Hello,

We make battery toys for toy shops in Europe. For next autumn we want a walking toy robot that carries a toy blaster, for children of five and up. We expect to sell 100,000 a year. A second colour scheme is to follow from the same tools.

The robot should walk forward on its two legs over a smooth floor, at 40 mm/s or more, with its arms swinging, lamps flashing and sounds playing. It must not fall over as it walks. It may stand up to 360 mm tall and be up to 220 mm wide with its arms hanging, or it won't fit our shelf box. With batteries it should weigh no more than 850 g. It runs at 4.5 V from three AA cells (IEC LR6), which parents change at home.

Children will play with it while it walks. They will hold a leg, or turn an arm against its swing, and neither may break anything. They will also pull a foot sideways; please allow for 50 N at the sole. The arms and head should take a pose by hand and stay there, even with the blaster held straight out in front. The blaster comes out and fits either hand.

Shoppers should be able to start the robot in its box with one press. At home it should walk on by itself until it is switched off.

It has to pass EN 71-1 and EN IEC 62115.

We have our own toolroom, plastics moulding, decorating, sewing and assembly lines. Regular suppliers do our die casting, springs and wire goods, turned, headed and pressed metal parts, rubber, electronics, textiles and packaging.

Could you let us have a design that we can cut tools from?

Kind regards,
Product manager, battery toys

# The design

**What the floor and the child ask for**

I size the drive at the mass limit, 850 g or 8.3 N. If the moving foot carries half of that with a drag of 0.25, it resists with 1.04 N. Both hips feel it.

The other cases are a held leg, a turned arm, 50 N sideways at a sole, and an arm straight out with the blaster.

**Walking without tipping**

1. *Both feet stay on the floor.* A robot that lifts its feet has to shift its weight over one foot at every step. With both down, it stands on tyres that reach 38 mm to each side of the middle, and the rims of the feet catch a tilt at about 63 mm. Driven wheels in the feet would also be steady, but their wires would cross moving joints and the legs would have no work to do. So the legs shuffle in opposition, on rollers that turn forward only.

2. *Rollers that lock.* Each foot has two 16 mm rollers, 58 mm apart, with TPE tyres stretched 7% over ribbed acetal drums. Their axles float 1 mm. When a foot pushes back, the roller shifts on to a fixed tooth of the sole and locks. It has 16 saw teeth, so up to 3.1 mm of travel is lost before it catches.

3. *Stiff legs, level soles.* The legs swing 6° each way about the hip. On a rigid ankle that would lift one roller by 58 × sin 6° = 6 mm. A levelling link in each leg, 15 mm in front of the line from hip to ankle, makes a parallelogram that keeps the sole flat. The link is glass-filled nylon and is cranked round the knee's screw post.

**One motor for four limbs**

4. *Crank and slot.* An eccentric of 3 mm throw at each end of one crankshaft runs in a slot of each leg lever, 28.4 mm from the hip. The leg swings asin(3/28.4) = 6.1°, and the ankle, 140 mm below, moves 29.5 mm. After the lost 4.1 mm, 25.4 mm remains per stroke.

5. *Ratio.* A size 130 motor at 8,000 rpm drives stages of 10:30, 10:32, 10:35 and 10:36, which is 121:1. The crank turns at 66 rpm, and the robot walks 2 × 25.4 × 66/60 = 56 mm/s.

6. *Torque.* The legs need 2 × 1.04 × 140/28.4 × 3 = 31 N mm at the crank. An arm held out adds about 14 N mm. The motor gives about 1 N mm; through four stages at 0.87 each that makes 1 × 121 × 0.57 = 69 N mm. A worm stage of 50% efficiency with one spur stage would leave about 53 N mm, little more than the need.

7. *Motor upright.* The gearbox is 22 mm wide inside, so that it fits between the legs. The motor's can alone is 25 mm long. It therefore stands shaft down, and a crown gear turns the drive to the cross shafts. The gears are acetal, module 0.5; the three between pinion and output gear turn on 2 mm steel pins.

8. *Arms from the legs.* A link from each leg lever works a rocker at the shoulder, and the arm swings about 10° each way against its own leg.

**Joints that give way before they break**

9. *Held leg.* The output gear rides loose on the crankshaft. A spring presses its 45° face teeth into a hub that is keyed to the shaft. I expect it to slip at 80 to 120 N mm, above the motor's working torque of 69 and below its stall of about 150.

10. *Turned arm.* A sprung dog with 12 teeth couples rocker and arm, so the arm clicks round in steps of 30°. Held straight out, arm and blaster weigh on it with 0.8 N × 60 mm + 0.25 N × 130 mm = 80 N mm. The dog should slip at 120 to 150 N mm.

11. *Pulled foot.* Each leg hangs on one end of a 5 mm rod through the gearbox. At 10.9 strength (940 MPa) the rod yields at 12.3 mm³ × 940/170 mm = 68 N at the sole. A 4 mm rod would yield at 35 N. A wall of the pelvis keeps each lever on its rod.

12. *Poses by friction.* Greased rubber rings hold neck, arm swivels, elbows and chest dome. Moulded lugs and stops end their travel.

**Power, light and voice in the torso**

13. *Cells in the back.* Three AA cells side by side need a bay 46 mm wide and 56 mm high, which the 92 mm torso holds. With the arms outside it, the robot is 195 mm wide. Cells in the legs would need wires across the hips; as it is, no wire crosses a moving joint. The door has two hooks and one screw, which a washer keeps in the door. Moulded lugs hold a reversed cell off the plus contact.

14. *Two ways to start.* The belt buckle is a push button. A three-position switch on the back selects trial, off and play; its second pole tells the voice chip to walk on without the button.

15. *Fuses.* A resettable fuse that holds 1.1 A sits on the minus contact and guards every wire. The motor has its own, which holds 0.5 A.

**A skin that carries the works**

16. *Moulded halves.* Shells are ABS, mostly 1.9 mm thick. Blow moulding would make a limb in one piece, but without the inner bosses and seats that hold pegs, pins and gearbox. Torso, head, shoulder pods and forearms part into a front and a back half and screw together from behind; the legs part along their middle and screw from the inner side. Each colour is a moulding of its own, so a new scheme needs only other granulate.

17. *Blaster grip.* Grip and fists taper 1.2° a side, so the blaster wedges. A scatter of 0.2 mm moves the place where it stops by 5 mm.

**How the pieces are made**

- Shells, feet, soles, gearbox: injection-moulded ABS. Bosses and ribs lie along the pull; of these, only the foot needs side cores, for its pin holes.
- Dome, chest cannon, lamp tips, blaster core: moulded PC, for light to pass. The blaster core needs a side core for its bore.
- Gears, eccentrics, arm links, rollers, dogs: moulded acetal.
- Leg levers, rockers, shoulder pegs: moulded PA6. Levelling links: moulded PA6-GF30. Tyres: moulded TPE.
- Crankshaft, foot pins and ankle pins: headed C10C, nickel plated. Hip and levelling rods: headed 23MnB4, hardened.
- Contacts: blanked strip. Springs: coiled. Two circuit boards: FR4, etched and fitted with their parts.
- Bought: motor, speaker, switches, fuse, lamps, rings, clip, gear pins, axles, screws.

**Assembly and service**

1. Build the clutch on the crankshaft. Lay gears, motor and clutch in the right gearbox half; grease and close.
2. Press both rods in from the right, up to their collars. Add eccentrics, leg levers and shoulder units.
3. Build the feet, close each leg round its ankle pin, and screw the legs to the levers.
4. Fit dome, panels, button and boards to the front shell, then the gearbox, cannons and head.
5. Fit switch, speaker and contacts to the back shell. Plug it in, lay its wire loops in the flanks and fit five screws. The loops let it lift off again for service.
6. Close the pods round pegs and arms. Fit cells, door and blaster.

**Check against the brief**

- Height 360 mm: met, 321.
- Width 220 mm: met, 195.
- Mass 850 g: about 725 by estimate; to be weighed.
- 4.5 V from three AA cells: met, 3 × 1.5 V. Parents reach them by one screw.
- 40 mm/s: met by calculation, 56 at 4.5 V with a full tooth lost at every stroke. Tired cells will slow it; the voltage at which it drops below 40 has to be measured.
- Not falling over: to be tested, also with an arm raised.
- Held leg, turned arm: to be tested. The clutch's lower limit is close to the motor's working torque; if it slips in walking, its spring must be stiffer. A leg held for long draws about 0.8 A and may trip the motor's fuse. A shoulder that runs dry may slip only at 300 N mm, so the grease matters, and peg, rocker and link must be worked out for that load.
- 50 N at the sole: the rod holds 68; the mouldings round it are to be tested.
- Poses held with the blaster out: the shoulder holds by calculation; the friction rings are to be tested.
- Blaster in either hand: met, the fists are mirror images and the grip is alike on both sides. The pull that frees the wedge is to be tested.
- Arms swinging: met, about 10° each way.
- One-press trial, walking on, lamps and sounds: switches and wiring provide for them; to be tested once the voice chip is programmed.
- Second colour scheme: met, each moulded piece has one colour.
- 100,000 a year: not shown yet. Every made piece comes from a volume process, but cavities, cycle times and assembly hours have to be worked out.
- EN 71-1, EN IEC 62115: to be tested.
- A design to cut tools from: not released yet. Drafts and cores are drawn, but the open points above come before the steel.

design.py (build123d, millimetres) builds the pieces and their assembly, and ends with product, the parts list, where each made piece names the folder of its shop programs. Its other words: bodies: what moves as one, the first standing still; joins: how the copies of a body hold; joints: a tree, each at 0 in the pose drawn; stops: copies that meet at the end of a range; loops: pins that close a linkage; couples: gears, screws, belts and cables; followers: pushed along until they touch; rolls: how it runs on the floor; springs: their two ends; cables: drawn only; order: each copy with the way it comes from, and how far; show: about six seconds of the product at work; along: threaded on before the wire is fixed; yearly: how many are made in a year; spec: the ratings, loads, sizes and flows of such a product; drives: what moves each axis; tools: tool points with their payload; balances: it walks, flies, swims or balances. Part 1 of 4:

FILE: design.py
"""Walking toy robot with blaster. It faces -y, its left side is +x, and the torso's seam is y = 0."""

import functools
import math
from collections import namedtuple

from build123d import *
from build123d.topology import SkipClean


# ---------------------------------------------------------------- sizes
WALL = 1.9
DRAFT, LEAN, RIB_DRAFT = 1.5, 2.5, 0.6  # degrees: end faces, side walls, ribs and bosses
PLAY = 0.15  # a side, between mouldings

# Tapping screws 2.6 and their bosses
SCREW_D, PILOT_D, CLEAR_D, BOSS_D, WELL_D, WELL_WALL = 2.6, 2.15, 2.9, 5.0, 5.5, 1.3
SPIGOT_D, SPIGOT_H, WELL_FLOOR = 4.6, 1.2, 3.2
SMALL_D, SMALL_PILOT, SMALL_CLEAR, SHORT_L = 2.2, 1.8, 2.5, 6  # where a boss is too shallow for two diameters of a 2.6 screw
DOWEL_D, DOWEL_H = 2.4, 2.5  # moulded locating pins

# Axes; pairs are (y, z)
LEG_X, HIP, ANKLE = 34, (8, 170), (8, 30)
LEVEL_ROD, LEVEL_PIN = (-7, 172), (-7, 32)
CRANK, THROW, ECCENTRIC_D = (3, 198), 3, 13
CRANK_D, CRANK_FLAT, CRANK_JOURNAL, CRANK_FIT = 4, 3.4, 6.8, 0.09  # the shaft, across its flats, the eccentrics' journals, their interference
JOURNAL_SWELL = 0.05  # a journal is moulded so much under size, since it grows when it is pressed on
SHOULDER, POD_X = (0, 263), 65
ELBOW_X, ELBOW_Z, ELBOW_Y, SPLAY = 67.3, 215, -3, 4.5
NECK_Z, NECK_TURN = 275.5, 30
DOME_HINGE, DOME_TILT, DOME_OPEN = (-35.5, 255), 6, 120
DOME_PIN_D, DOME_PIN_X, DOME_SEAT, DOME_RING, DOME_RING_X = 3.4, (23.5, 25), 3.55, (2, 1), 24.2  # each pin's tip carries a friction ring
LEVER_PIN, ROCKER_ARM, ROCKER_WAY = (-9, 185), 12.4, 0  # the arm link's lower pin; reach and angle of its upper one
HIP_ROD_D, ROD_D, PIN_D, KNURL_FIT = 5, 3, 2, 0.03  # a knurled rod's seat is so much under its plain size
HIP_ROD, LEVEL_ROD_L, FOOT_PIN, GEAR_PIN = 64, 80, 36, 20  # lengths
ROD_COLLAR, LEAD_IN = 1, 0.4  # height and thickness of the collar that stops each rod; chamfer of bores

STRIDE, BLASTER_SWIVEL, RIGHT_BEND = 40, 11, 13

# Torso; pairs are (x, z)
TORSO_SCREWS, SHOULDER_SCREWS, SHOULDER_MEET = [(-35.3, 196), (35.3, 196), (-5, 152.5)], [(-40, 273.5), (40, 273.5)], 8.5
BUCKLE_Z, BUTTON_D, BUTTON_SEAT, BUTTON_FLANGE, BUTTON_PLAY, BUTTON_TRAVEL = 184.5, 14.5, 27, 1.2, 0.4, 0.3
BUTTON_BOARD_W, BUTTON_BOARD_H, BUTTON_BOARD_Y, BUTTON_POST_X = 30, 10, -20.4, 11.5
BOARD_W, BOARD_H, BOARD_T, BOARD_Y, BOARD_Z, BOARD_POSTS = 54, 25, 1.6, -22.6, 241.5, [(-8, 250.5), (8, 250.5)]
BOARD_REST = 13.5, 231
LAMP_Z, LAMP_PEG_X, NOZZLE = 234, 8.5, (15.3, 266)
PANEL_PEGS = [(27, 238), (28.5, 251)]
CANNON_X, CANNON_Z, DECK_Z = 28.6, 282.5, 278
CANNON_FLANGE_Z = 274.4, 275.9  # under the deck
BACK_Y, DOOR_W, DOOR_Z, DOOR_SCREW_Z, DOOR_TAB_X = 33, 53, (195.5, 259.3), 191.5, 12
RETAINER = 4.5, 0.4  # rides on the door screw's thread, so that the screw stays in the door
CELL_PITCH, CELL_Y, CELL_L, BAY_W, BAY_FLOOR, BAY_Z = 15, 25.6, 50.3, 46, 18.3, (198, 253.6)  # AA cells (IEC LR6)
CONTACT_T, CONTACT_W, CONTACT_H, CONTACT_TAB_X, CONTACT_LUG, BAY_WALL = 0.4, 12, 14.5, 3.7, 0.6, 1.6
CONTACT_GUARD = CONTACT_T + 0.05 + CONTACT_LUG  # lugs and stops stand 0.65 proud of a contact, and the least plus cap is 1 high
SWITCH_Z, SWITCH_Y, SWITCH_W, SWITCH_H, SWITCH_THROW, SWITCH_POST_X = 266, (19.3, 25.3), 16, 7, 2, 10.9
SWITCH_SQUEEZE = 0.2  # the posts end so far short of the switch, so that the screws clamp it
SPEAKER_Z, SPEAKER_D, SPEAKER_Y = 175, 27, 23.5
# Wire clips: place (x, z), and how far from the seam each ends
FLANK_CLIP, WAIST_CLIP, SWITCH_CLIP = ((31, 240), 10), ((26, 212), 8), ((18, 265), 21)
LAMP_CLIP, BUTTON_CLIP, MOTOR_CLIP = ((CANNON_X, 257), 11), ((16.5, 208), 16), ((-15, 259), 13)
CLIP_NOTCH, GUARD_Z, WIRE_GAP_Z = (2.2, 3.5), (206, 249.6), 272  # the notch, wide and deep; the wall between wires and arm link; the way over the rocker's bearing
SLACK_X, SLACK_Y, SLACK_Z, SLACK_PITCH = 36, (-15, -10, 0, 8), (234, 251), 1.2  # the loops of wire in the flanks: front, way out, back and way in; bottom and top; from wire to wire
RING_D, RING_CORD, RING_SEAT = 20, 1.5, 22.5  # greased friction rings of neck and arm swivels

# Gearbox, 121 to 1 and greased
MODULE, PINION_TEETH, WHEEL_TEETH, MESH_WAYS = 0.5, 10, (36, 35, 32, 30), (150, 35, 145)  # from the crank up
BOX_IN, BOX_OUT, MOTOR_X, MOTOR_RISE, MOTOR_SHAFT = 11, 12.5, -3, 15, 9.5
BOX_FRONT, BOX_BACK, BOX_Z = -18.4, 15.7, (165, 257.9)
BOX_SCREWS, BOX_EARS = [(1, 181), (10.5, 226), (10.5, 251)], [(-5, 160.7), (-12, 262.5)]
LEVER_X, LINK_X, LINK_PIN_D, BEARING_RIB_X = (12.8, 15.3), (15.5, 18.7), 5, (21.9, 23.9)
HIP_WALL_X = 15.75, 18.2
JOURNAL_D, JOURNAL_SEAT, PEG_FLANGE_X, PEG_FLANGE, COUPLING_X, COUPLING_TEETH = 14, 14.2, (49.6, 52), (19, 17), 25.5, 12
PILOT_HUB_D, PILOT_HUB_X, FENCE_Y, FENCE_Z = 9, 9.3, -6, (226, 252)  # the rocker's hub, which stands in a lug of the gearbox; the fence between plugs and arm link

# Legs; pairs are (y, z)
HIP_SCREW, KNEE_BOSS = (2, 168), (-5, 118)
SHIN_SCREWS, SHIN_KEYS = [(-21, 112), (-16, 46.5), (27, 79)], [(-6, 100.2), (14, 100.2)]
SOLE_Z, SOLE_T, SOLE_SCREWS = 1.5, 2, [(-17, -29), (17, -29), (-16.5, 41), (16.5, 41)]  # (x, y)
ROLLER_Y, TYRE_D, TYRE_W, DRUM_D, RATCHET_TEETH, ROLLER_FLOAT = (-23, 35), 16, 8, 12, 16, 1
TYRE_BORE, DRUM_RIBS, DRUM_RIB = 11.2, 8, (0.8, 0.3)  # the tyre is stretched 7% over a ribbed drum

# Arms; from the elbow down, pairs are (x, z) about the middle of the arm at the elbow's height
POD_SCREWS = [(POD_X, 251.8), (POD_X, 294.3)]
ARM_D, BARREL_D, BARREL_W, KNUCKLE_W, COLLAR_Z = 28.5, 19, 32, 10, 21
FOREARM_SCREWS = [(0, -25), (3, -44)]
WRIST_X, WRIST_Z, GRIP_Z, SOCKET = 3, -55.5, -71, (11, 10)
GRIP_TAPER = 1.2  # degrees a side: the blaster is pushed in until it wedges, 5 sooner or later for 0.2 of scatter
BARREL_Y, BLASTER_FLOOR, BLASTER_SCREWS = -35, 2.8, [(-33.5, -42), (-50, -122), (-21.5, -126)]  # (y, z)
HEAD_SCREW, HEAD_DOWELS, SENSOR_Z = (0, 312.3), [(-12.5, 292), (12.5, 292)], 302
SENSOR_TAB, SENSOR_TAB_Z = 1.8, (296.8, 301.6)  # half the thickness of the sensor's tab, and its height

# ---------------------------------------------------------------- drafted forms
SkipClean.clean = False  # faces are merged once, when a piece is finished

# A moulding is drawn as seen along its pull ("way"): u across, v up, w out from the parting.
FRONT, BACK, LEFT, RIGHT, UP, DOWN = (Vector(v) for v in ((0, -1, 0), (0, 1, 0), (1, 0, 0), (-1, 0, 0), (0, 0, 1), (0, 0, -1)))
Half = namedtuple("Half", "way skin room openings pegs base", defaults=((), (), 0))  # outer body, its hollow, holes from within, pins past the parting


def tan(degrees):
    return math.tan(math.radians(degrees))


def polar(centre, radius, degrees):
    return centre[0] + radius * math.cos(math.radians(degrees)), centre[1] + radius * math.sin(math.radians(degrees))


def spot(way, u, v, w):
    return Vector(way.X * w, u, v) if way.X else Vector(u, way.Y * w, v) if way.Y else Vector(u, v, way.Z * w)


def both(side, centre=0):
    """A symmetric outline from its one side."""
    return [(centre + u, v) for u, v in side] + [(centre - u, v) for u, v in side[::-1] if u]


def flipped(outline):
    return [(-u, v) for u, v in outline]


def oblong(u0, u1, v0, v1):
    return [(u0, v0), (u1, v0), (u1, v1), (u0, v1)]


def ring(centre, d, sides=8):
    """Corners of the polygon that rounds to a circle of that diameter."""
    return [polar(centre, d / 2 / math.cos(math.pi / sides), 360 * (k + 0.5) / sides) for k in range(sides)]


def stroke(a, b, width):
    way = math.degrees(math.atan2(b[1] - a[1], b[0] - a[0]))
    return [polar(p, width / 2, way + turn) for p, turn in ((a, -90), (b, -90), (b, 90), (a, 90))]


def slope(w, u=0, per_u=0, v=0, per_v=0):
    """A slanted level: w at (u, v)."""
    return lambda a, b: w + (a - u) * per_u + (b - v) * per_v


def inset(outline, by):
    sense = math.copysign(1, sum(a[0] * b[1] - a[1] * b[0] for a, b in zip(outline, outline[1:] + outline[:1])))
    normals = [(sense * (a[1] - b[1]) / math.dist(a, b), sense * (b[0] - a[0]) / math.dist(a, b)) for a, b in zip(outline, outline[1:] + outline[:1])]
    return [tuple(p[k] + by * (m[k] + n[k]) / (1 + m[0] * n[0] + m[1] * n[1]) for k in (0, 1)) for p, m, n in zip(outline, normals[-1:] + normals, normals)]


def blends(lengths, radii):
    """A polygon as straights and rounded corners; each point is (side, share of that side)."""
    count, shares, out = len(lengths), [], []
    for k, length in enumerate(lengths):
        a, b = (min(r / length, 1) for r in (radii[k], radii[(k + 1) % len(radii)]))
        shares.append((a / (a + b),) * 2 if a + b > 0.85 else (a, 1 - b))
    for k, (a, b) in enumerate(shares):
        if radii[k]:
            out.append([((k - 1) % count, shares[k - 1][1]), (k, 0), (k, a)])
        if b > a:
            out.append([(k, a), (k, b)])
    return out


def hull(net, across, along, seam=False):
    """The solid round a cage of rows of points, its corners blended; with seam, the rows are open toward a flat parting."""
    count = len(net[0])
    columns = (0, count - 1) if seam else range(count)
    us = blends([sum((row[(j + 1) % count] - row[j]).length for row in net) / len(net) for j in range(count - seam)], across)
    vs = blends([sum((b[j] - a[j]).length for j in columns) / len(columns) for a, b in zip(net, net[1:])], along)

    @functools.cache
    def at(v, u):
        a, b = (row[u[0]] * (1 - u[1]) + row[(u[0] + 1) % count] * u[1] for row in net[v[0]:v[0] + 2])
        return a * (1 - v[1]) + b * v[1]

    def edge(points):
        return Edge.make_line(*points) if len(points) == 2 else Edge.make_bezier(*points)

    faces = []
    for sv in vs:
        for su in us:
            p = [[at(v, u) for u in su] for v in sv]
            flat = len(su) == len(sv) == 2 and abs((p[0][1] - p[0][0]).cross(p[1][0] - p[0][0]).normalized().dot(p[1][1] - p[0][0])) < 1e-8
            faces.append(Face(Wire.make_polygon(p[0] + p[1][::-1])) if flat else Face.make_bezier_surface(p))
    ends = [[edge([at(v, us[0][0]), at(v, us[-1][-1])])] if seam else [] for v in (vs[0][0], vs[-1][-1])]
    faces += [Face(Wire([edge([at(v, u) for u in su]) for su in us] + end)) for v, end in zip((vs[0][0], vs[-1][-1]), ends)]
    if seam:
        faces.append(Face(Wire([edge([at(v, u) for v in sv]) for u in (us[0][0], us[-1][-1]) for sv in vs] + ends[0] + ends[1])))
    return Solid(Shell(faces))


def hollowed(rows, wall):
    """The rows of the room inside a body."""
    curves = [[(r[0], sign * r[k]) for r in rows] for k, sign in ((1, -1), (2, 1), (3, 1))]

    def reach(curve, v):
        v = min(max(v, curve[0][0]), curve[-1][0])
        return next(a[1] + (b[1] - a[1]) * (v - a[0]) / (b[0] - a[0]) for a, b in zip(curve, curve[1:]) if v <= b[0])

    out = []
    for k, r in enumerate(rows):
        if 0 < k < len(rows) - 1:
            angles = [[math.atan2(c[i + 1][1] - c[i][1], c[i + 1][0] - c[i][0]) for i in (k - 1, k)] for c in curves]
            v = r[0] + max((wall * math.sin((a + b) / 2) / math.cos((a - b) / 2) for a, b in angles), key=abs)
            if not out[-1][0] + 0.3 < v < rows[-1][0] - wall - 0.3:
                continue
        else:
            v = r[0] + (-wall if k else wall)
        u0, u1, depth = (min(reach(c, v + wall * math.sin(t / 8)) - wall * math.cos(t / 8) for t in range(-12, 13)) for c in curves)
        cuts = [tuple(max(min(c - wall / 2, most), 0.4) for c in pair) for pair, most in ((r[4], (u0 + u1) * 0.9 - min(r[4]) * 0.9 if r[4][0] != r[4][1] else (u0 + u1) * 0.45), (r[5], depth * 0.85))]
        out.append((v, -u0, u1, depth, *cuts, r[6]))
    return out


def swell(way, rows, corners=(2, 2), wall=0, ends=(DRAFT, DRAFT)):
    """Half a body through rows (v, u0, u1, depth, corner cut across, corner cut in depth, blend); a cut may be a pair. With wall: the room inside."""
    rows = [(*r[:4], *(c if isinstance(c, tuple) else (c, c) for c in r[4:6]), r[6] if len(r) > 6 else 0) for r in rows]
    rows, net = hollowed(rows, wall) if wall else rows, []
    for k, (v, u0, u1, depth, cu, cw, _) in enumerate(rows):
        rise = tan(ends[0]) if k == 0 else -tan(ends[1]) if k == len(rows) - 1 else 0
        side = [(depth - c) * tan(LEAN) for c in cw]
        line = [(u0, -1 if wall else 0), (u0 + side[0], depth - cw[0]), (u0 + side[0] + cu[0], depth), (u1 - side[1] - cu[1], depth), (u1 - side[1], depth - cw[1]), (u1, -1 if wall else 0)]
        if line[3][0] - line[2][0] < 0.4:
            squeeze = (line[4][0] - line[1][0] - 0.4) / sum(cu)
            line[2:4] = (line[1][0] + cu[0] * squeeze, depth), (line[4][0] - cu[1] * squeeze, depth)
        net.append([spot(way, u, v + rise * w, w) for u, w in line])
    return hull(net, [0, *corners, *corners[::-1], 0], [0, *(r[6] for r in rows[1:-1]), 0], seam=True)


def centred(rows, centre=0):
    """Rows (v, half width, ...) of a symmetric body."""
    return [(r[0], centre - r[1], centre + r[1], *r[2:]) for r in rows]


def stack(way, levels, corner=0, edge=0, wall=0, draft=DRAFT):
    """A body through levels (w, outline, blend) along the pull; a number for an outline sets the last one in by so much. With wall: the room inside."""
    net, blend, drop = [], [], 0
    for k, (w, shape, *r) in enumerate(levels):
        outline = shape if isinstance(shape, list) else inset(outline, shape)
        level = w if callable(w) else slope(w)
        height = sum(level(*p) for p in outline) / len(outline)
        foot = height if k == 0 else foot
        drop = 0 if not wall else wall if k else 1
        points = inset(outline, 0.9 * wall + (height - foot) * tan(draft))
        net.append([spot(way, *p, level(*p) - drop) for p in points])
        blend.append(r[0] if r else 0)
    if edge and not wall:
        net.append([spot(way, *p, level(*p)) for p in inset(points, edge)])
        blend[-1:] = edge * 1.5, 0
    return hull(net, list(corner) if isinstance(corner, (list, tuple)) else [corner] * len(outline), blend)


def slab(way, outline, w0, w1, corner=0, edge=0, draft=DRAFT):
    return stack(way, [(w0, outline), (w1, 0)], corner, edge, draft=draft)


def rib(way, u0, u1, v0, v1, w0=-2, w1=40):
    """A rib that stands on the inside of a shell and ends at w0."""
    return slab(way, oblong(u0, u1, v0, v1), w0, w1, draft=-RIB_DRAFT)


def post(way, at, d, w0, w1, draft=0):
    """A round along the pull, of diameter d at w0; it narrows toward w1 by the draft."""
    plane = Plane(spot(way, *at, w0), z_dir=way * math.copysign(1, w1 - w0))
    return Solid.make_cone(d / 2, d / 2 - abs(w1 - w0) * tan(draft), abs(w1 - w0), plane) if draft else Solid.make_cylinder(d / 2, abs(w1 - w0), plane)


def turned(way, at, profile):
    """A round along the pull from its profile of (radius, w)."""
    face = Face(Wire.make_polygon([spot(way, at[0] + r, at[1], w) for r, w in profile]))
    return Solid.revolve(face, 360, Axis(spot(way, *at, 0), way))


def stud(way, at, d, w0, w1, edge=0.6):
    """A button with a rounded edge."""
    r, point = d / 2, lambda a, w: spot(way, at[0] + a, at[1], w)
    line = Wire.make_polygon([point(r - edge, w1), point(0, w1), point(0, w0), point(r + (w1 - w0) * tan(DRAFT), w0), point(r, w1 - edge)], close=False)
    arc = Edge.make_three_point_arc(point(r, w1 - edge), point(r - 0.3 * edge, w1 - 0.3 * edge), point(r - edge, w1))
    return Solid.revolve(Face(Wire([*line.edges(), arc])), 360, Axis(point(0, 0), way))


def lathed(way, axis, at, profile):
    """The half on that side of a round whose axis lies in the parting; profile: (radius, place along the axis)."""
    centre, out = spot(way, *at, 0), axis.cross(way)
    face = Face(Wire.make_polygon([centre + out * r + axis * t for r, t in profile]))
    return Solid.revolve(face, -180, Axis(centre, axis))


def seat(way, at, d, axis, t0, t1):
    """A half-round notch across the parting."""
    return Solid.make_cylinder(d / 2, t1 - t0, Plane(spot(way, *at, 0) + axis * t0, x_dir=way * -1, z_dir=axis))


def raised(body, way, outlines, height, w0, corner=0.6):
    """Plates that follow the body's skin."""
    lifted = body.translate(way * height)
    return [s for o in outlines for s in (slab(way, o, w0, 70, corner, draft=0) & lifted).solids()]


def bead(body, way, outline, width, height, w0, corner):
    """A raised line round an outline, on the body's skin."""
    frame = slab(way, outline, w0, 70, corner, draft=0) - slab(way, inset(outline, width), w0 - 1, 71, corner * 0.8, draft=0)
    return list((frame & body.translate(way * height)).solids())


def sunk(body, way, outlines, depth, w0, corner=0):
    """Cutters for recesses that follow the body's skin."""
    lowered = body.translate(way * -depth)
    return [s for o in outlines for s in (slab(way, o, w0, 70, corner, draft=0) - lowered).solids()]


def bosses(way, places, pilot=PILOT_D):
    """Screw bosses, cored down to the wall."""
    return [turned(way, p, [(pilot / 2 + 0.03, -2), (BOSS_D / 2, -2), (BOSS_D / 2 + 0.43, 40), (pilot / 2 - 0.4, 40)]) for p in places]


def posts(way, places, w0, pilot=PILOT_D):
    """Screw bosses that end at w0."""
    return [b.translate(way * (w0 + 2)) for b in bosses(way, places, pilot)]


def web(way, at, towards, width, reach=7):
    """Fills the slit between a boss and the wall beside it."""
    return slab(way, stroke(polar(at, 1.4, towards), polar(at, reach, towards), width), -2, 30, draft=-RIB_DRAFT)


def spigots(way, places, pilot=PILOT_D):
    return [turned(way, p, [(pilot / 2 + 0.04, 0.5), (pilot / 2 + 0.06, -SPIGOT_H), (SPIGOT_D / 2 - 0.25, -SPIGOT_H), (SPIGOT_D / 2, 0.25 - SPIGOT_H), (SPIGOT_D / 2, 0.5)]) for p in places]


def wells(way, places, floor=WELL_FLOOR):
    return [post(way, p, WELL_D, floor, 45, -RIB_DRAFT) for p in places]


def well_walls(way, places):
    return [post(way, p, WELL_D + 2 * WELL_WALL, -2, 45, -RIB_DRAFT) for p in places]


def screw_holes(way, places, floor=WELL_FLOOR, clear=CLEAR_D):
    """A socket for the spigot, and the hole for the shank."""
    r = SPIGOT_D / 2 + 0.08
    return [turned(way, p, [(0, -0.5), (r, -0.5), (r, SPIGOT_H), (clear / 2, SPIGOT_H), (clear / 2, floor + 0.2), (0, floor + 0.2)]) for p in places]


def dowel_posts(way, places, bored):
    return [turned(way, p, [(DOWEL_D / 2 + 0.09, -2), (2.3, -2), (2.7, 36), (DOWEL_D / 2 - 0.3, 36)]) if bored else post(way, p, DOWEL_D + 0.6, -2, 36, -RIB_DRAFT) for p in places]


def dowels(way, places):
    return [turned(way, p, [(0, 0.5), (0, -DOWEL_H), (DOWEL_D / 2 - 0.3, -DOWEL_H), (DOWEL_D / 2, 0.3 - DOWEL_H), (DOWEL_D / 2, 0.5)]) for p in places]


def bore(way, at, d, w0, w1, leads=(LEAD_IN, LEAD_IN)):
    """A hole from w0 up to w1, its mouths chamfered."""
    r, (a, b) = d / 2, leads
    return turned(way, at, [(0, w0), (r + a, w0), *([(r, w0 + a)] if a else []), *([(r, w1 - b)] if b else []), (r + b, w1), (0, w1)])


def wire_clip(way, at, w0, reach=(4, 4), across=False):
    """A notched rib that the wires are pressed into; they run up through it, or across."""
    (u, v), (wide, deep) = at, CLIP_NOTCH
    if across:
        return rib(way, u - 0.6, u + 0.6, v - reach[0], v + reach[1], w0) - slab(way, oblong(u - 2, u + 2, v - wide / 2, v + wide / 2), w0 - 1, w0 + deep)
    return rib(way, u - reach[0], u + reach[1], v - 0.6, v + 0.6, w0) - slab(way, oblong(u - wide / 2, u + wide / 2, v - 2, v + 2), w0 - 1, w0 + deep)


def cut(shapes):
    add(shapes, mode=Mode.SUBTRACT)


@functools.cache
def moulded(form, *args):
    """The piece from its outer body, hollow, openings and pins."""
    half = form(*args)
    with BuildPart() as piece:
        add(half.skin)
        cut([*half.room.solids(), *half.openings])
        if half.pegs:
            add(list(half.pegs))
    return piece.part.clean()


def mirrored(left):
    with BuildPart() as right:
        add(left, clean=False)
        mirror(about=Plane.YZ, mode=Mode.REPLACE)
    return right.part


# ---------------------------------------------------------------- torso
# z, half width, blend; then depth and corner cuts of the front, and of the back
TRUNK = [(186, 27, 0, (23, 13, 13), (24, 9, 9)), (209, 31, 0, (25, 16, 15), (27, 7, 9)), (219, 31.5, 2, (25.5, 15, 15), (28, 6, 8)),
         (226, 38, 3, (29.5, 16, 12), (29, 9, 8)), (240, 46, 4, (32, 23, 10), (29.5, 9, 7)), (258, 46, 1, (32, 23, 10), (30, 8, 6)),
         (262.5, 46, 0, (21, 3, 2), (30, 7, 5)), (264, 46, 0, (18.5, 2, 2), (30, 7, 5)), (275, 46, 0, (11.8, 2, 2), (29.5, 6, 5))]
PELVIS = [(147.5, 10, 0, (12, 4, 4), (14, 2, 3)), (151.5, 17.5, 1.5, (15, 9, 5), (20, 2, 2.5)), (159, 17.8, 0, (21, 9, 6), (26, 1.5, 2)),
          (172, 17.8, 0, (27, 8, 6), (26.5, 1.5, 2)), (191, 17.8, 0, (29.5, 7, 4), (27.5, 1.5, 2))]
BELT = [(165.5, 15.5, 0, (23, 2, 3), (23, 1.5, 2)), (185, 38, 1.5, (27.5, 24, 13), (26, 17, 14)), (191.5, 37.5, 0, (27.8, 25, 15), (26, 17, 14)), (194, 30, 0, (23, 18, 13), (23, 12, 11))]
GIRDLE = [(195, 29.9, 0, (23, 12.6, 12.2), (24, 6.5, 7)), (208.5, 32.2, 0, (24, 14.2, 13.2), (26, 5.5, 7))]
WAIST_BANDS, FLANK_RIBS, FLANK_RIVETS = (211.5, 215.5), [(39, 227.5), (41.8, 232), (44.2, 236.5)], [(37.6, 230), (33.7, 225.3)]
HIP_POD_RIM = [(37.8, 188), (41.2, 192.6), (41.2, 199), (38.3, 203.5), (37.2, 202.8), (39.2, 198.6), (39.2, 193), (36.7, 188.7)]
HIP_POD = [(186, 21, 38.5, 9, 1, 2), (191, 21, 42.8, 12, (1, 3), 3, 1), (200.5, 21, 42.8, 12, (1, 3), 3, 1), (205, 23, 39.5, 8, 1, 2)]
SHOULDER_BLOCK = {FRONT: [(266, 22, 45.6, 16, 1, 1.5), (DECK_Z, 22, 45.6, 10, 1, 1.5)], BACK: [(266, 22, 45.6, 28.5, 1, 1.5), (DECK_Z + 0.9, 22, 45.6, 28.5, 1, 1.5)]}
COLLAR = centred([(257, 23, 25, 15, 14), (265, 22, 22.5, 14, 13), (NECK_Z, 21, 19.5, 13, 11)])
HOOD = centred([(270, 43.5, 29, 8, 5), (281, 43, 30.5, 12, 5, 8), (291, 33, 29, 14, 4, 8), (296, 14, 25.5, 7, 2.5)])
HOOD_RIM, DOME_STOP = 21, 32
BEZEL = both([(7.5, 208), (17, 214), (21.4, 227), (21.4, 251)])
BEZEL_FACE = slope(-DOME_HINGE[0] - PLAY, v=DOME_HINGE[1], per_v=tan(DOME_TILT))
PANEL, PANEL_SEAT = [(21.8, 229.5), (33, 231.5), (44, 239.5), (45, 255), (41.5, 259.3), (21.8, 259)], slope(32.8, 22, -0.4)


def side_of(rows, way):
    return centred([(z, half, *(front if way == FRONT else back), blend) for z, half, blend, front, back in rows])


def pair(solid):
    return [solid, solid.mirror(Plane.YZ)]


def torso_bodies(way, wall=0):
    return [swell(way, side_of(TRUNK, way), (3, 4), wall), swell(way, side_of(PELVIS, way), (1, 2), wall), swell(way, side_of(BELT, way), (4, 9), wall), swell(way, side_of(GIRDLE, way), (3, 4), wall),
            *pair(swell(way, HIP_POD, (1, 1), wall)), *pair(swell(way, SHOULDER_BLOCK[way], (0, 0), wall))]


def torso_trim(way):
    """What runs round both shells: waist bands, flank ribs and their rivets, and the rims of the hip pods."""
    bands = [swell(way, side_of([(z + dz, 32, 0, (25.9, 15.7, 15.1), (27, 6, 8)) for dz in (-1.1, 1.1)], way), (3, 4), ends=(0.6, 0.6)) for z in WAIST_BANDS]
    ribs = [slab(way, oblong(x - 4, x + 1, z - 1.2, z + 1.2), 0, 17, 1) for x, z in FLANK_RIBS]
    return bands + [s for one in (*ribs, *[stud(way, p, 3.4, 0.5, 21.5, 1.2) for p in FLANK_RIVETS], *raised(swell(way, HIP_POD, (1, 1)), way, [HIP_POD_RIM], 0.8, 4, 0)) for s in pair(one)]


def torso_ribs(way):
    """Seats that both shells share: the deck round the neck, the bearings of the shoulder rockers, and the walls that keep the leg levers on their rod."""
    return [rib(way, -18, 18, NECK_Z - 2.9, NECK_Z + 3), *pair(rib(way, *BEARING_RIB_X, 254.6 if way == FRONT else 252.5, 280)), *pair(rib(way, *HIP_WALL_X, 160, 177.8 if way == FRONT else 179))]


def torso_openings(way):
    hip = [slab(way, [(17.3, 163), (52, 163), (52, 181), (38, 186.3), (27, 186.3), (17.3, 179.8)], -1, slope(17.5, v=HIP[1], per_v=-0.33) if way == FRONT else 21, draft=3)]
    if way == FRONT:  # a slot for the lever's spigot, and one that guides the levelling rod in and bears on it
        hip += [slab(way, oblong(14, 21, 164, 174.4), -1, 1.6, draft=3), slab(way, oblong(14, 21, LEVEL_ROD[1] - 2.05, LEVEL_ROD[1] + 2.05), -1, 1.9 - LEVEL_ROD[0], draft=3)]
    else:  # the spigot's slot, and a flat for the lever's boss
        hip += [slab(way, oblong(14, 21, 163.8, 175.7), -1, HIP[0] + 5.2, draft=3), slab(way, oblong(13, HIP_WALL_X[0] + 0.02, 160.5, 179), -1, HIP[0] + 9.2, draft=RIB_DRAFT)]
    return [*(s for opening in hip for s in pair(opening)), seat(way, (0, NECK_Z), RING_SEAT, UP, -4, 1), *pair(seat(way, (0, SHOULDER[1]), JOURNAL_SEAT, LEFT, 42, 47.5)),
            *pair(seat(way, (0, SHOULDER[1]), JOURNAL_SEAT, LEFT, BEARING_RIB_X[0] - 1, BEARING_RIB_X[1] + 0.5)), *pair(slab(way, oblong(CANNON_X - 3.62, CANNON_X + 3.62, 274, DECK_Z + 1), -1, 4, draft=0.6))]


@functools.cache
def torso_front():
    bodies = _, pelvis, belt, girdle, *_ = torso_bodies(FRONT)
    belly = centred([(185, 12.2, 26.5, 6.5, 3.3), (200, 19, 28.5, 12, 6), (217, 21.3, 28.5, 13, 6.5)])
    with BuildPart() as skin:
        add([*bodies, swell(FRONT, COLLAR, (9, 9)), belly_plate := swell(FRONT, belly, (1, 2)), slab(FRONT, BEZEL, 18, BEZEL_FACE, 3)])
        add(pair(slab(FRONT, inset(PANEL, 0.3), 16, PANEL_SEAT, 2, draft=0.6)))  # plinths of the chest panels
        cradle = slab(FRONT, oblong(21.9, DOME_PIN_X[1], DOME_HINGE[1] - 1.4, DOME_HINGE[1] + 1.4), 30, -DOME_HINGE[0] - 1.4) - post(LEFT, DOME_HINGE, DOME_SEAT, 20, 27)
        add([slab(FRONT, oblong(-18, 18, 258.9, 261.5), 20, DOME_STOP, 0.6), *pair(cradle)])  # stop bar of the dome, and the cradles of its pins
        add(pair(stud(FRONT, NOZZLE, 5, 15, 26.5)) + pair(slab(FRONT, oblong(18.6, 20.2, 259.5, 271.5), 12, slope(30.5, v=259.5, per_v=-1.15), draft=0.6)))  # nozzles, and the ridges of the yoke
        add(torso_trim(FRONT))
        add(raised(girdle, FRONT, [f([(20.5, 197.5), (25.5, 199), (25.5, 207), (21.5, 206)]) for f in (list, flipped)], 1.2, 8))  # pads of the girdle
        add(raised(belly_plate, FRONT, [oblong(s * 10, s * (15.3 + (z - 193) / 4), z - 0.7, z + 0.7) for z in (193.5, 196.3, 199.1, 201.9, 204.7) for s in (-1, 1)], 0.8, 15, 0))
        add([stud(FRONT, (s * 8, z), 1.8, 26, 29.2, 0.5) for z in (198, 201.5, 205) for s in (-1, 1)])
        band = [(10, 175), (24, 179), (34.5, 185.5), (34.5, 190.8), (10, 189.5)]
        add(raised(belt, FRONT, [band, flipped(band)], 0.8, 6))
        add(raised(belt, FRONT, [f(o) for o in (oblong(14, 19, 178.5, 183), oblong(19.8, 24, 180.5, 185), ring((29.5, 187.5), 6)) for f in (list, flipped)], 1.5, 6, 1.2))
        add(raised(belt, FRONT, [f(ring((29.5, 187.5), 3.6)) for f in (list, flipped)], 2.3, 6, 1.2))  # plates and medallions of the belt
        add(raised(pelvis, FRONT, [both([(6.5, 149), (9.5, 178)])], 0.9, 5) + raised(pelvis, FRONT, [both([(4.5, 150), (6, 177)])], 1.8, 5))  # codpiece
        add([stack(FRONT, [(0, both([(3.5, 145.5), (3.2, 158)])), (slope(22.5, v=157, per_v=0.6), 0)], 1), stud(FRONT, (0, BUCKLE_Z), 19, 24, 31.8, 1), slab(FRONT, both([(5, 191), (4, 197), (2, 197.5)]), 24, 30.5, 0.6)])
        cut(pair(post(FRONT, NOZZLE, 2.4, 23.5, 28, -DRAFT)))
    with BuildPart() as room:  # the hollow, with its ribs and bosses
        add([*torso_bodies(FRONT, WALL), swell(FRONT, COLLAR, (9, 9), WALL), swell(FRONT, belly, (1, 2), WALL), stack(FRONT, [(18, BEZEL), (BEZEL_FACE, 0)], 3, wall=WALL)])
        cut(torso_ribs(FRONT))
        cut(bosses(FRONT, TORSO_SCREWS) + [b.translate(BACK * (SHOULDER_MEET - 2)) for b in bosses(FRONT, SHOULDER_SCREWS)] + [web(FRONT, p, a, 3.6) for p, out in zip(SHOULDER_SCREWS, (180, 0)) for a in (out, (out + 90) / 2, 90)])
        cut([web(FRONT, TORSO_SCREWS[2], 255, 4.2), *pair(post(FRONT, BOARD_REST, 2.6, -BOARD_Y, 34, -RIB_DRAFT))])
        cut(posts(FRONT, BOARD_POSTS, -BOARD_Y) + posts(FRONT, [(s * BUTTON_POST_X, BUCKLE_Z) for s in (-1, 1)], -BUTTON_BOARD_Y, SMALL_PILOT) + [p for y, z in BOX_EARS for p in posts(FRONT, [(MOTOR_X, z)], -y)])
        (low_y, low_z), (high_y, high_z) = BOX_EARS
        under, over = BOX_Z[0] - PLAY, BOX_Z[1] + PLAY
        cut([rib(FRONT, x - 0.65, x + 0.65, z0, z1, w0) for x, z0, z1, w0 in ((MOTOR_X, 154, low_z - 1.9, 0.2 - low_y), (MOTOR_X, low_z + 1.9, under, 0.2 - low_y), (7, 148, under, 1),
                                                                               (MOTOR_X, over, high_z - 1.9, 0.2 - high_y), (MOTOR_X, high_z + 1.9, 275, 13.8), (7, over, 275, 12.5))])  # gussets of the posts, and the ledges that the gearbox lies between
        cut([*pair(wire_clip(FRONT, *LAMP_CLIP, (5.5, 4))), wire_clip(FRONT, *BUTTON_CLIP, (3.3, 6)), wire_clip(FRONT, *MOTOR_CLIP, (3.3, 6), across=True)])
    box_spigots = [s.translate(BACK * y) for y, z in BOX_EARS for s in spigots(FRONT, [(MOTOR_X, z)])]
    long_posts = [turned(FRONT, p, [(PILOT_D / 2 - 0.05, 0.5), (PILOT_D / 2 + 0.05, -SHOULDER_MEET), (2.25, -SHOULDER_MEET), (2.35, 0.5)]) for p in SHOULDER_SCREWS]
    holes = [post(FRONT, (0, BUCKLE_Z), 17.2, 20, BUTTON_SEAT, RIB_DRAFT), post(FRONT, (0, BUCKLE_Z), BUTTON_D + 0.5, 26, 32.5, RIB_DRAFT), post(FRONT, (0, LAMP_Z), 7, 28, 35, RIB_DRAFT),
             *[post(FRONT, (s * x, z), DOWEL_D + 0.35, 22, 34.5, RIB_DRAFT) for x, z in [*PANEL_PEGS, (LAMP_PEG_X, LAMP_Z)] for s in (-1, 1)]]
    return Half(FRONT, skin.part, room.part, torso_openings(FRONT) + holes, spigots(FRONT, TORSO_SCREWS) + long_posts + box_spigots)


LOUVRES, TANK = [(168.5, 6), (175, 7.5), (181.5, 9)], (38.5, 261)
CELL_X = [-CELL_PITCH, 0, CELL_PITCH]


@functools.cache
def torso_back():
    bodies = _, pelvis, belt, *_ = torso_bodies(BACK)
    pack = [(0, oblong(-29.3, 29.3, 192.7, 263.3)), (BACK_Y, 0)]
    door_boss, switch_posts = (0, DOOR_SCREW_Z), [(s * SWITCH_POST_X, SWITCH_Z) for s in (-1, 1)]
    louvres = [both([(half, z - 2), (half + 0.6, z + 2)]) for z, half in LOUVRES]
    with BuildPart() as skin:
        add([*bodies, swell(BACK, HOOD, (3, 9), ends=(DRAFT, 3)), stack(BACK, pack, 1.5, 0.8), slab(BACK, oblong(-5, 5, 187.5, 196), 20, BACK_Y, 2)])
        add(torso_trim(BACK))
        add([*[s for z in (272.6, 276) for s in pair(slab(BACK, oblong(21, 35.5, z - 1.4, z + 1.4), 24, 31.6, 1, 0.6))], slab(BACK, oblong(-22, 22, 272, 273.2), 28, 30.4, draft=0.6)])  # shoulder bars, and the seam between them
        add(pair(stud(BACK, TANK, 10, 20, 31, 2.5)) + pair(slab(BACK, oblong(TANK[0] - 3, TANK[0] + 3, 232, 256), 16, 29.5, 2, 1.5)))  # tanks and hoses
        add([s for z in (238, 241.5, 245, 250.5) for s in pair(slab(BACK, oblong(TANK[0] - 3.9, TANK[0] + 3.9, z - 1, z + 1), 18, 30.4, 0.8))])
        add(pair(slab(BACK, oblong(TANK[0] - 0.9, TANK[0] + 0.9, TANK[1] - 4, TANK[1] + 4), 28, 31.8, 0.8, 0.4)) + pair(stud(BACK, (TANK[0], 234.6), 2.2, 28, 30.2, 0.5)))  # their ridges and end studs
        add(raised(pelvis, BACK, [both([(9.3, 150), (11.5, 164.5), (13.8, 186.5)])], 0.6, 12))  # rear panel
        add(raised(pelvis, BACK, louvres + [stroke((s * 7.3, 157), (s * 3.5, 162.5), 1.4) for s in (-1, 1)], 1.4, 12, 0.5))
        add(raised(belt, BACK, [f(o) for o in (ring((29, 187.5), 6), stroke((19, 178), (23, 190), 3)) for f in (list, flipped)], 1, 6, 1.2))
        add(raised(belt, BACK, [f(ring((29, 187.5), 3.6)) for f in (list, flipped)], 1.8, 6, 1.2))
        add(stack(BACK, [(0, both([(3.5, 145.5), (3.2, 149.5)])), (15, 0)], 1))
        cut(wells(BACK, TORSO_SCREWS) + wells(BACK, SHOULDER_SCREWS, SHOULDER_MEET + 2))
        cut(slab(BACK, oblong(-BAY_W / 2, BAY_W / 2, *BAY_Z), BAY_FLOOR, 36, draft=-0.6))  # bay for three AA cells (IEC LR6)
        add([slab(BACK, oblong(s * CELL_PITCH / 2 - 0.65, s * CELL_PITCH / 2 + 0.65, BAY_Z[0] + 9, BAY_Z[1] - 9), BAY_FLOOR - 0.5, BAY_FLOOR + 4, draft=0.6) for s in (-1, 1)])
        add([slab(BACK, oblong(x - 0.7, x + 0.7, z, z + CONTACT_LUG), BAY_FLOOR - 0.5, BAY_FLOOR + 2.6, draft=0.6) for x in (c + s * 4.3 for c in CELL_X for s in (-1, 1))
             for z in (BAY_Z[0] + CONTACT_T + 0.05, BAY_Z[1] - CONTACT_T - 0.05 - CONTACT_LUG)])  # lugs: they hold the contacts, let a plus cap through and keep a reversed cell off
        edge = CONTACT_W / 2 + 0.1
        stops = [(-BAY_W / 2 - 1, -CELL_PITCH - edge), (edge, CELL_PITCH - edge), (CELL_PITCH + edge, BAY_W / 2 + 1)]
        add([slab(BACK, f(oblong(*span, z - CONTACT_GUARD, z + CONTACT_GUARD)), BAY_FLOOR - 0.5, BAY_FLOOR + 7, draft=0.6) for z, f in zip(BAY_Z, (list, flipped)) for span in stops])  # and the stops between them
        cut([post(BACK, door_boss, PILOT_D - 0.1, BACK_Y - 7.5, 35, -RIB_DRAFT), post(BACK, door_boss, RETAINER[0] + 0.3, BACK_Y - RETAINER[1] - 0.15, 35)])
    with BuildPart() as room:  # the hollow, with its ribs and bosses
        add([*torso_bodies(BACK, WALL), stack(BACK, pack, 1.5, wall=WALL)])
        cut(slab(BACK, inset(oblong(-BAY_W / 2, BAY_W / 2, *BAY_Z), -BAY_WALL), BAY_FLOOR - BAY_WALL, 36, draft=-0.6))
        cut(torso_ribs(BACK) + [post(BACK, door_boss, BOSS_D, BACK_Y - 9, 36, -RIB_DRAFT)])
        cut(well_walls(BACK, TORSO_SCREWS) + pair(rib(BACK, 36, 47, 269.6, 280, SHOULDER_MEET)) + posts(BACK, switch_posts, SWITCH_Y[0] + SWITCH_SQUEEZE))
        cut(pair(rib(BACK, SWITCH_W / 2 - 0.9, SWITCH_W / 2 + 1, SWITCH_Z - 2, SWITCH_Z + 2, SWITCH_Y[1])))  # ledges of the switch
        wide, high = SWITCH_W / 2 + PLAY, SWITCH_H / 2 + PLAY
        cut([*[rib(BACK, -6, 6, SWITCH_Z + s * high, SWITCH_Z + s * (high + 1.1), SWITCH_Y[0] + 2) for s in (-1, 1)], *pair(rib(BACK, wide, wide + 1.2, SWITCH_Z - 1.5, SWITCH_Z + 1.5, SWITCH_Y[0] + 1))])  # and its pocket
        cut(pair(rib(BACK, 3.3, 4.7, 206, 246, BOX_BACK + PLAY, BAY_FLOOR - 1)) + [s for x in (CANNON_X - 2.6, CANNON_X + 2.6) for s in pair(rib(BACK, x - 0.5, x + 0.5, CANNON_FLANGE_Z[1] + 0.25, DECK_Z))])  # ribs behind the gearbox and over the cannons' flanges
        cut(pair(rib(BACK, BEARING_RIB_X[0], BEARING_RIB_X[0] + 1.3, *GUARD_Z, w1=BAY_FLOOR - 1)))  # guards between wires and arm links
        cut(pair(wire_clip(BACK, *FLANK_CLIP, (8.5, 4))) + pair(wire_clip(BACK, *WAIST_CLIP, (3.3, 4))) + pair(wire_clip(BACK, *SWITCH_CLIP, (3.2, 4.5))))
        cut(pair(rib(BACK, NECK_STOP_X, NECK_STOP_X + 1.4, NECK_Z - 4.6, NECK_Z, 10)))  # stops of the neck
        cut([post(BACK, polar((0, SPEAKER_Z), SPEAKER_D / 2 + out, a), d, w, 30, -RIB_DRAFT) for a in (55, 125, 235, 305) for out, d, w in ((-0.4, 2.6, SPEAKER_Y), (1.2, 2.2, SPEAKER_Y - 2))])  # seat of the speaker
    over_deck = hull([[Vector(x * (1 - (y + 1) / 1000), y, z + (y + 1) * tan(DRAFT) * up) for x, z, up in ((-48, DECK_Z + 0.2, 1), (-21.8, DECK_Z + 0.2, 1), (-21.6, NECK_Z - 0.4, 1), (21.6, NECK_Z - 0.4, 1), (21.8, DECK_Z + 0.2, 1), (48, DECK_Z + 0.2, 1), (48, 300, -1), (-48, 300, -1))]
                      for y in (-1, HOOD_RIM)], [0] * 8, [0, 0])
    hood_room = swell(BACK, centred([(DECK_Z + 0.9, 41, 28.2, 10, 4), (282, 39.5, 28.4, 12, 4, 8), (289.5, 31.5, 27, 14, 3.5, 8), (294, 13, 23.8, 7, 2)]), (3, 9), ends=(DRAFT, 3))
    holes = [slab(BACK, oblong(-3 - SWITCH_THROW, 3 + SWITCH_THROW, SWITCH_Z - 2, SWITCH_Z + 2), 27, 31.5, draft=0.6),
             *pair(slab(BACK, oblong(DOOR_TAB_X - 3.3, DOOR_TAB_X + 3.3, DOOR_Z[1] - 3, DOOR_Z[1] + 0.25), 29, BACK_Y + 0.5, draft=0.6)),
             *[slab(BACK, oblong(-5, 5, z - 0.6, z + 0.6), 23, 29, draft=0.6) for z, _ in LOUVRES],  # sound slots
             *[slab(BACK, oblong(x - 1.8, x + 1.8, z, z + 1.1), BAY_FLOOR - 2.5, BAY_FLOOR + 0.1, draft=0.6)
               for x, z in ((-CELL_PITCH - CONTACT_TAB_X, BAY_Z[1] - 0.5), (CELL_PITCH / 2, BAY_Z[1] - 0.5), (-CELL_PITCH / 2, BAY_Z[0] - 0.6), (CELL_PITCH + CONTACT_TAB_X, BAY_Z[0] - 0.6))],  # for the contacts' tabs
             *pair(slab(BACK, oblong(BEARING_RIB_X[0] - 1, BEARING_RIB_X[1] + 1, WIRE_GAP_Z - 0.85, WIRE_GAP_Z + 0.85), -1, 23, draft=0.6)),  # for the switch's wires
             *[post(BACK, p, CLEAR_D, SHOULDER_MEET - 1, SHOULDER_MEET + 2.2) for p in SHOULDER_SCREWS]]
    return Half(BACK, skin.part, room.part, [over_deck, hood_room, slab(BACK, oblong(-21, 21, NECK_Z - 0.2, 283), 2, 27.8), *torso_openings(BACK), *screw_holes(BACK, TORSO_SCREWS), *holes])


NECK_LUG = 3, 15.5  # half width, reach
NECK_STOP_X = NECK_LUG[1] * math.sin(math.radians(NECK_TURN)) + NECK_LUG[0] * math.cos(math.radians(NECK_TURN))

@functools.cache
def chest_panel():
    y, z = DOME_HINGE
    levels = [(PANEL_SEAT, PANEL), (slope(36.8, 22, -0.42), 0.1, 1), (slope(39, 22, -0.3), [(23, 233), (31.5, 234.5), (39.5, 241), (40.3, 252.5), (38.5, 255.3), (23, 256.5)])]
    with BuildPart() as skin:
        add(plate := stack(FRONT, levels, 2, 1))
        cut(sunk(plate, FRONT, [[(33, 247.5), (38.8, 248), (38.8, 253), (33, 253.5)], [(33, 240), (38.5, 241.8), (38.8, 246.3), (33, 245.8)]], 1.5, 25))  # vents
    with BuildPart() as room:  # the hollow, with its ribs and bosses
        add(stack(FRONT, levels, 2, wall=1.7))
        cut([*[post(FRONT, p, DOWEL_D + 0.6, 20, 40, -RIB_DRAFT) for p in PANEL_PEGS], slab(FRONT, oblong(31.8, 46, 230, 260), slope(36, 22, -0.3), 42, draft=-DRAFT),
             rib(FRONT, 20, DOME_PIN_X[1] + 1.4, z - 3, z + 5, 20, 42)])  # with the floor of the vents and the block round the dome's pin
    radius, back = DOME_SEAT / 2, y + 6
    eye = Wire([Edge.make_three_point_arc((20.5, y, z - radius), (20.5, y - radius, z), (20.5, y, z + radius)),
                *Wire.make_polygon([(20.5, y, z + radius), (20.5, back, z + radius + 0.1), (20.5, back, z - radius - 0.1), (20.5, y, z - radius)], close=False).edges()])
    notch = [Solid.extrude(Face(eye), LEFT * (DOME_PIN_X[1] + 0.3 - 20.5))]
    return Half(FRONT, skin.part, room.part, notch, [post(FRONT, p, DOWEL_D, PANEL_SEAT(*p) + 1.5, PANEL_SEAT(*p) - 2.8) for p in PANEL_PEGS], PANEL_SEAT)


@functools.cache
def chest_cannon():
    centre = (0, LAMP_Z)
    levels = [(BEZEL_FACE, both([(8, LAMP_Z - 14), (14, LAMP_Z - 7), (14, LAMP_Z + 8), (10, LAMP_Z + 12.5)])), (38.5, 0.6)]
    with BuildPart() as skin:
        add([stack(FRONT, levels, 3, 1), stud(FRONT, centre, 19, 37, 43, 1.5), stud(FRONT, centre, 12, 42, 46.5, 2.5)])
        add(slab(FRONT, both([(5.2, LAMP_Z + 2.5), (4, LAMP_Z + 7.6)]), 42.5, 44.4, 1, 0.4))  # sight
    with BuildPart() as room:  # the hollow, with its ribs and bosses
        add([stack(FRONT, levels, 3, wall=1.6), stud(FRONT, centre, 15.8, 35, 41.4), stud(FRONT, centre, 8.8, 40, 44.9, 1)])
        cut([post(FRONT, (s * (LAMP_PEG_X + 0.3), LAMP_Z), DOWEL_D + 1.3, 28, 42, -RIB_DRAFT) for s in (-1, 1)])
    pegs = [post(FRONT, (s * LAMP_PEG_X, LAMP_Z), DOWEL_D, BEZEL_FACE(*centre) + 1, BEZEL_FACE(*centre) - 2.5) for s in (-1, 1)]
    return Half(FRONT, skin.part, room.part, (), pegs, BEZEL_FACE)


@functools.cache
def dome():
    """About its hinge, the rim in y = 0."""
    levels = [(0, both([(7.5, -47.5), (17, -41.5), (21.4, -28), (21.4, 3)])), (8.5, both([(7, -45.5), (16.3, -39.5), (20.8, -27), (20.5, 0.5)]), 6),
              (16, both([(5.5, -38), (12.5, -33.5), (15.5, -24), (15, -3)]), 4), (18.3, both([(3.5, -30), (8, -27), (10.5, -21), (11, -8)]))]
    corners = [4, 6, 6, 1.5, 1.5, 6, 6, 4]
    with BuildPart() as skin:
        add(cap := stack(FRONT, levels, corners, 2.5))
        add(raised(cap, FRONT, [ring((0, -6.5), 3.2), oblong(8, 10.5, -10, -4.5), oblong(-10.5, -8, -10, -4.5)], 0.5, 15))
        add(bead(cap, FRONT, both([(6.5, -43), (14, -38), (14.5, -22), (11.5, -11.4)]), 1.1, 0.7, 3, 3))  # frame of the window
        add(raised(cap, FRONT, [both([(11.5, -3.4), (16, 0)])], 0.6, 5) + raised(cap, FRONT, [oblong(-7.5, 7.5, -2.4, -0.8)], 1.3, 5))  # top plate and its bar
    (shoulder, end), pin, tip = DOME_PIN_X, DOME_PIN_D / 2, DOME_RING[0] / 2
    hinge = [turned(way, (0, 0), [(0, 19.2), (pin, 19.2), (pin, shoulder), (tip, shoulder), (tip, end - 0.2), (tip - 0.2, end), (0, end)]) for way in (LEFT, RIGHT)]
    return Half(FRONT, skin.part, stack(FRONT, levels, corners, wall=1.6), (), hinge)


# ---------------------------------------------------------------- head and cannons
# z, half width, blend; then depth and corner cuts of the front, and of the back
SKULL = [(283, 9, 0, (17, 4, 6), (13, 4, 5)), (287, 13, 2, (19.5, 8, 8), (17.5, 6, 6)), (301, 13, 0, (20.5, 9, 7), (19, 6, 6)), (313, 13.3, 4, (17.2, 4, 4), (17.2, 4, 4)),
         (318.3, 13, 1, (10, 2, 2), (10.5, 2, 2)), (320.3, 8, 2, (6, 2, 1.5), (6.5, 2, 1.5)), (321, 3.5, 0, (3.5, 1.2, 1), (4, 1.2, 1))]
HELMET = [(285.5, 16.5, 0, (11, 3, 3), (13, 5, 5)), (303, 18, 5, (14.5, 3, 3), (17, 5, 5)), (311.5, 17.6, 4, (10, 2, 2), (13, 3, 3)), (314, 15.5, 0, (3.5, 1.5, 1), (5, 1.5, 1))]
EARS = [(288, 19, 0, (5, 1, 1), (6, 1, 1)), (297, 20.6, 6, (11, 1.5, 2), (12, 1.5, 2)), (306, 20.5, 4, (8.5, 1.5, 2), (9.5, 1.5, 2)), (309, 19, 0, (3, 1, 1), (3.5, 1, 1))]
NAPE = centred([(287.5, 14.5, 18.3, 7, 5), (304, 17.2, 20, 8, 5, 3), (307.5, 16, 18.9, 7, 4.5)])
BROW = centred([(301.5, 4, 23.3, 1.5, 2), (304.5, 10.8, 23.5, 6.5, 6), (307, 11.5, 22.5, 6, 4.5), (315.5, 12.4, 14, 3, 3)])


def head_bodies(way, wall=0):
    return [swell(way, side_of(rows, way), corners, wall) for rows, corners in ((SKULL, (2, 3)), (HELMET, (2, 2)), (EARS, (1, 1)))] + ([swell(way, NAPE, (2, 3), wall)] if way == BACK else [])


@functools.cache
def head_half(way):
    way, groove = Vector(way), RING_D / 2
    neck = [(0, -5.3), (13, -4.6), (13, -3.4), (11.1, -3.25), (11.1, -2.6), (groove, -2.5), (groove, -0.5), (11.1, -0.4), (11.1, 0.2), (17, 0.7), (16.5, 3), (13.5, 8), (12, 11), (0, 11.7)]
    bodies = skull, *_ = head_bodies(way)
    with BuildPart() as skin:
        add([*bodies, throat := lathed(way, UP, (0, NECK_Z), neck)])
        add(raised(throat, way, [stroke((s * x, NECK_Z + 1), (s * x * 0.75, NECK_Z + 8), 1.2) for x in (2.5, 7.5, 12) for s in (-1, 1)], 0.7, 5, 0))  # tendons
        add([lathed(way, RIGHT, (0, SENSOR_Z - 1), [(0, 19.3), (5, 19.3), (4.7, 21.2), (0, 21.35)]), slab(way, oblong(-22, -20, SENSOR_Z - 5, SENSOR_Z + 3), 0, 1.2, 0.6)])  # ear disc and its ridge
        if way == FRONT:
            add([brow := swell(way, BROW, (1, 1.5)), *pair(guard := slab(way, [(11.8, 287.5), (16, 288), (16.6, 301), (12.6, 304)], 5, 16, 0.8))])
            add([s for z in range(290, 302, 2) for s in pair(slab(way, oblong(13, 15.3, z - 0.5, z + 0.5), 15, 16.5))])  # cheek ladders
            add(raised(skull, way, [both([(3.5, 287.3), (7, 287.8), (10.3, 299.8), (4.5, 297.6)])], 0.7, 8, 0))  # mask
            add(raised(skull, way, [both([(3, 288.5), (4.3, 294.6)]), both([(4.3, 295.3), (4.4, 297.3)])], 1.6, 8, 0) + raised(skull, way, [oblong(-2.5, 2.5, 283.6, 287.6)], 2.2, 8, 0))  # mouth plate, chin
            add(stack(way, [(15, both([(4.3, 305), (2.4, 314)])), (slope(25, v=306, per_v=-0.55), 0.8)], 0.5))  # crest
            add(stud(way, (0, 308), 2, 22, 24.6, 0.4))
            add(raised(brow, way, [stroke((s * 5, 304.2), (s * 8, 307.2), 1) for s in (-1, 1)], 0.6, 12, 0))
            cut(sunk(brow, way, [oblong(s * 6.3, s * 8, 310, 312.5) for s in (-1, 1)], 0.6, 10))
        else:
            add(raised(bodies[-1], way, [oblong(-1.2, 1.2, 294, 303), *[f(stroke((9, 301), (12.5, 304), 1.2)) for f in (list, flipped)]], 0.7, 8, 0))  # ribs of the nape
            cut(sunk(bodies[-1], way, [f(oblong(2.5, 7, 298, 299.4)) for f in (list, flipped)], 0.6, 12))  # and its vents
            add(slab(way, oblong(-NECK_LUG[0], NECK_LUG[0], NECK_Z - 4.5, NECK_Z - 3.3), 11, NECK_LUG[1], draft=0.6))  # stop lug
            cut(wells(way, [HEAD_SCREW]))
    with BuildPart() as room:  # the hollow, with its ribs and bosses
        add([*head_bodies(way, 1.7), seat(way, (0, NECK_Z), RING_D - 3.4, UP, -6, 13), lathed(way, UP, (0, NECK_Z), [(0, 1.6), (14.6, 2.5), (11.6, 7.4), (10, 10), (0, 10.7)])])
        cut((bosses if way == FRONT else well_walls)(way, [HEAD_SCREW]) + dowel_posts(way, HEAD_DOWELS, way == BACK))
    openings = [seat(way, (0, NECK_Z), RING_D - 3.4, UP, -6, -2), slab(way, oblong(17, 22.5, *SENSOR_TAB_Z), -1, SENSOR_TAB, draft=0)]
    if way == FRONT:
        return Half(way, skin.part, room.part, [*openings, slab(way, both([(4, 298.4), (9, 300.2), (9, 301.5), (4, 300.9)]), 12, 22.5, draft=0.6)], spigots(way, [HEAD_SCREW]) + dowels(way, HEAD_DOWELS))
    return Half(way, skin.part, room.part, openings + screw_holes(way, [HEAD_SCREW]))


TIP_D, CANNON_FACE = 9.6, -23
CANNON_DOWELS = [(-9, 286), (5, 286)]


@functools.cache
def cannon_half(way):
    """About its middle plane."""
    way = Vector(way)
    forms = [([(0, [(-23, 292), (-12, 292), (-11, 279.5), (-18, 267), (-21.5, 267), (-23, 274)]), (6.6, 0)], 0.8),
             ([(0, oblong(-17, 12, DECK_Z + 0.9, 291)), (4.2, 0), (5.6, 1.3)], 1.2), ([(0, [(-19.5, 286), (9, 286), (9, 294.5), (6.5, 297), (-14.5, 297.5), (-15, 296.3), (-19.5, 296.3)]), (4, 0)], 0.7)]
    with BuildPart() as skin:
        add([stack(way, levels, r, 0.6) for levels, r in forms])
        add([slab(way, oblong(-3.9, 3.9, 274.5, 281), 0, 3.5, draft=0.6), slab(way, oblong(-5.5, 5.5, *CANNON_FLANGE_Z), 0, 3.6, draft=0.6),
             slab(way, [(-8.5, DECK_Z - 0.2), (-0.5, DECK_Z), (-0.5, DECK_Z + 2), (-8.5, DECK_Z + 2)], 0, 4.6, draft=0.6)])  # tenon, flange and the foot that is glued on the deck
        add([slab(way, oblong(-10, 9, z - 1, z + 1), 4, 7, 0.9, 0.5) for z in (282.3, 285.3)] + [stud(way, (-17, 277), 5, 5, 7.2)])
        add([lathed(way, BACK, (y, z), [(0, -1.8), (1.2, -1.6), (2, -0.6), (2.1, 2), (0, 2)]) for y, z in ((-22, 270.3), (-19.5, 294))])
    with BuildPart() as room:  # the hollow, with its ribs and bosses
        add([stack(way, levels, r, wall=1.5) for levels, r in forms[:2]] + [slab(way, [(-17, 286), (7.4, 286), (7.4, 293.8), (5.8, 295.4), (-12.8, 295.9), (-13.5, 294.7), (-17, 294.7)], -1, 2.5), slab(way, oblong(-2.4, 2.4, 273, 283), -1, 2.1)])
        cut(dowel_posts(way, CANNON_DOWELS, way == RIGHT))
    openings = [slab(way, oblong(-2.4, 2.4, 273, 276), -1, 2.1), seat(way, (0, CANNON_Z), 7.3, BACK, -24, -20)]
    return Half(way, skin.part, room.part, openings, dowels(way, CANNON_DOWELS) if way == LEFT else ())


# ---------------------------------------------------------------- arms (the left one is drawn)
# z, half width, blend; then depth and corner cuts of the front, and of the back
POD = [(243.5, 7.5, 0, (21.5, 0.8, 1.5), (23.5, 0.8, 1.5)), (262, 13, 12, (22.5, 1.2, 2), (26, 1.2, 2)), (279, 13.3, 10, (21, 1.2, 2), (26, 1.2, 2)),
       (294.5, 10.5, 0, (17.3, 1.2, 2), (25.8, 1.2, 2)), (295.5, 9.6, 0, (17, 1.2, 2), (25.6, 1.2, 2)), (300.5, 8, 1.2, (15, 1, 2), (25, 1, 2)), (303.3, 6.8, 0, (6, 1, 1), (15, 1, 1))]
POD_WING = [(0, [(56, 243), (77, 242.5), (85.5, 251), (86.5, 261), (79, 273), (56, 273)]), (13, 0), (19, [(56.5, 244), (76, 244), (82, 251.5), (83, 260), (77, 270), (56.5, 271)])]
POD_ROOT = [(0, oblong(47, 62, 241.5, 279)), (14, 0)]
INSERT = both([(4.2, 247), (7.4, 262), (7.9, 277), (4.8, 293.5)], POD_X)
INSERT_SEAT, INSERT_LENSES = slope(16.8, v=270, per_v=-0.1), [((POD_X, 271.5), 16.4), ((POD_X, 287.5), 12)]
INSERT_PEGS = [(POD_X, 259), (POD_X, 280.5)]
POD_NOZZLES = [((78, 259.5), 4.6, 20.5), ((76.5, 252), 5.6, 21)]  # place, diameter, height
ARM_FRAME = Pos(ELBOW_X, 0, ELBOW_Z) * Rot(0, -SPLAY, 0)
SWIVEL_LUG, FLANGE_Z = 2, (25.4, 27.2)
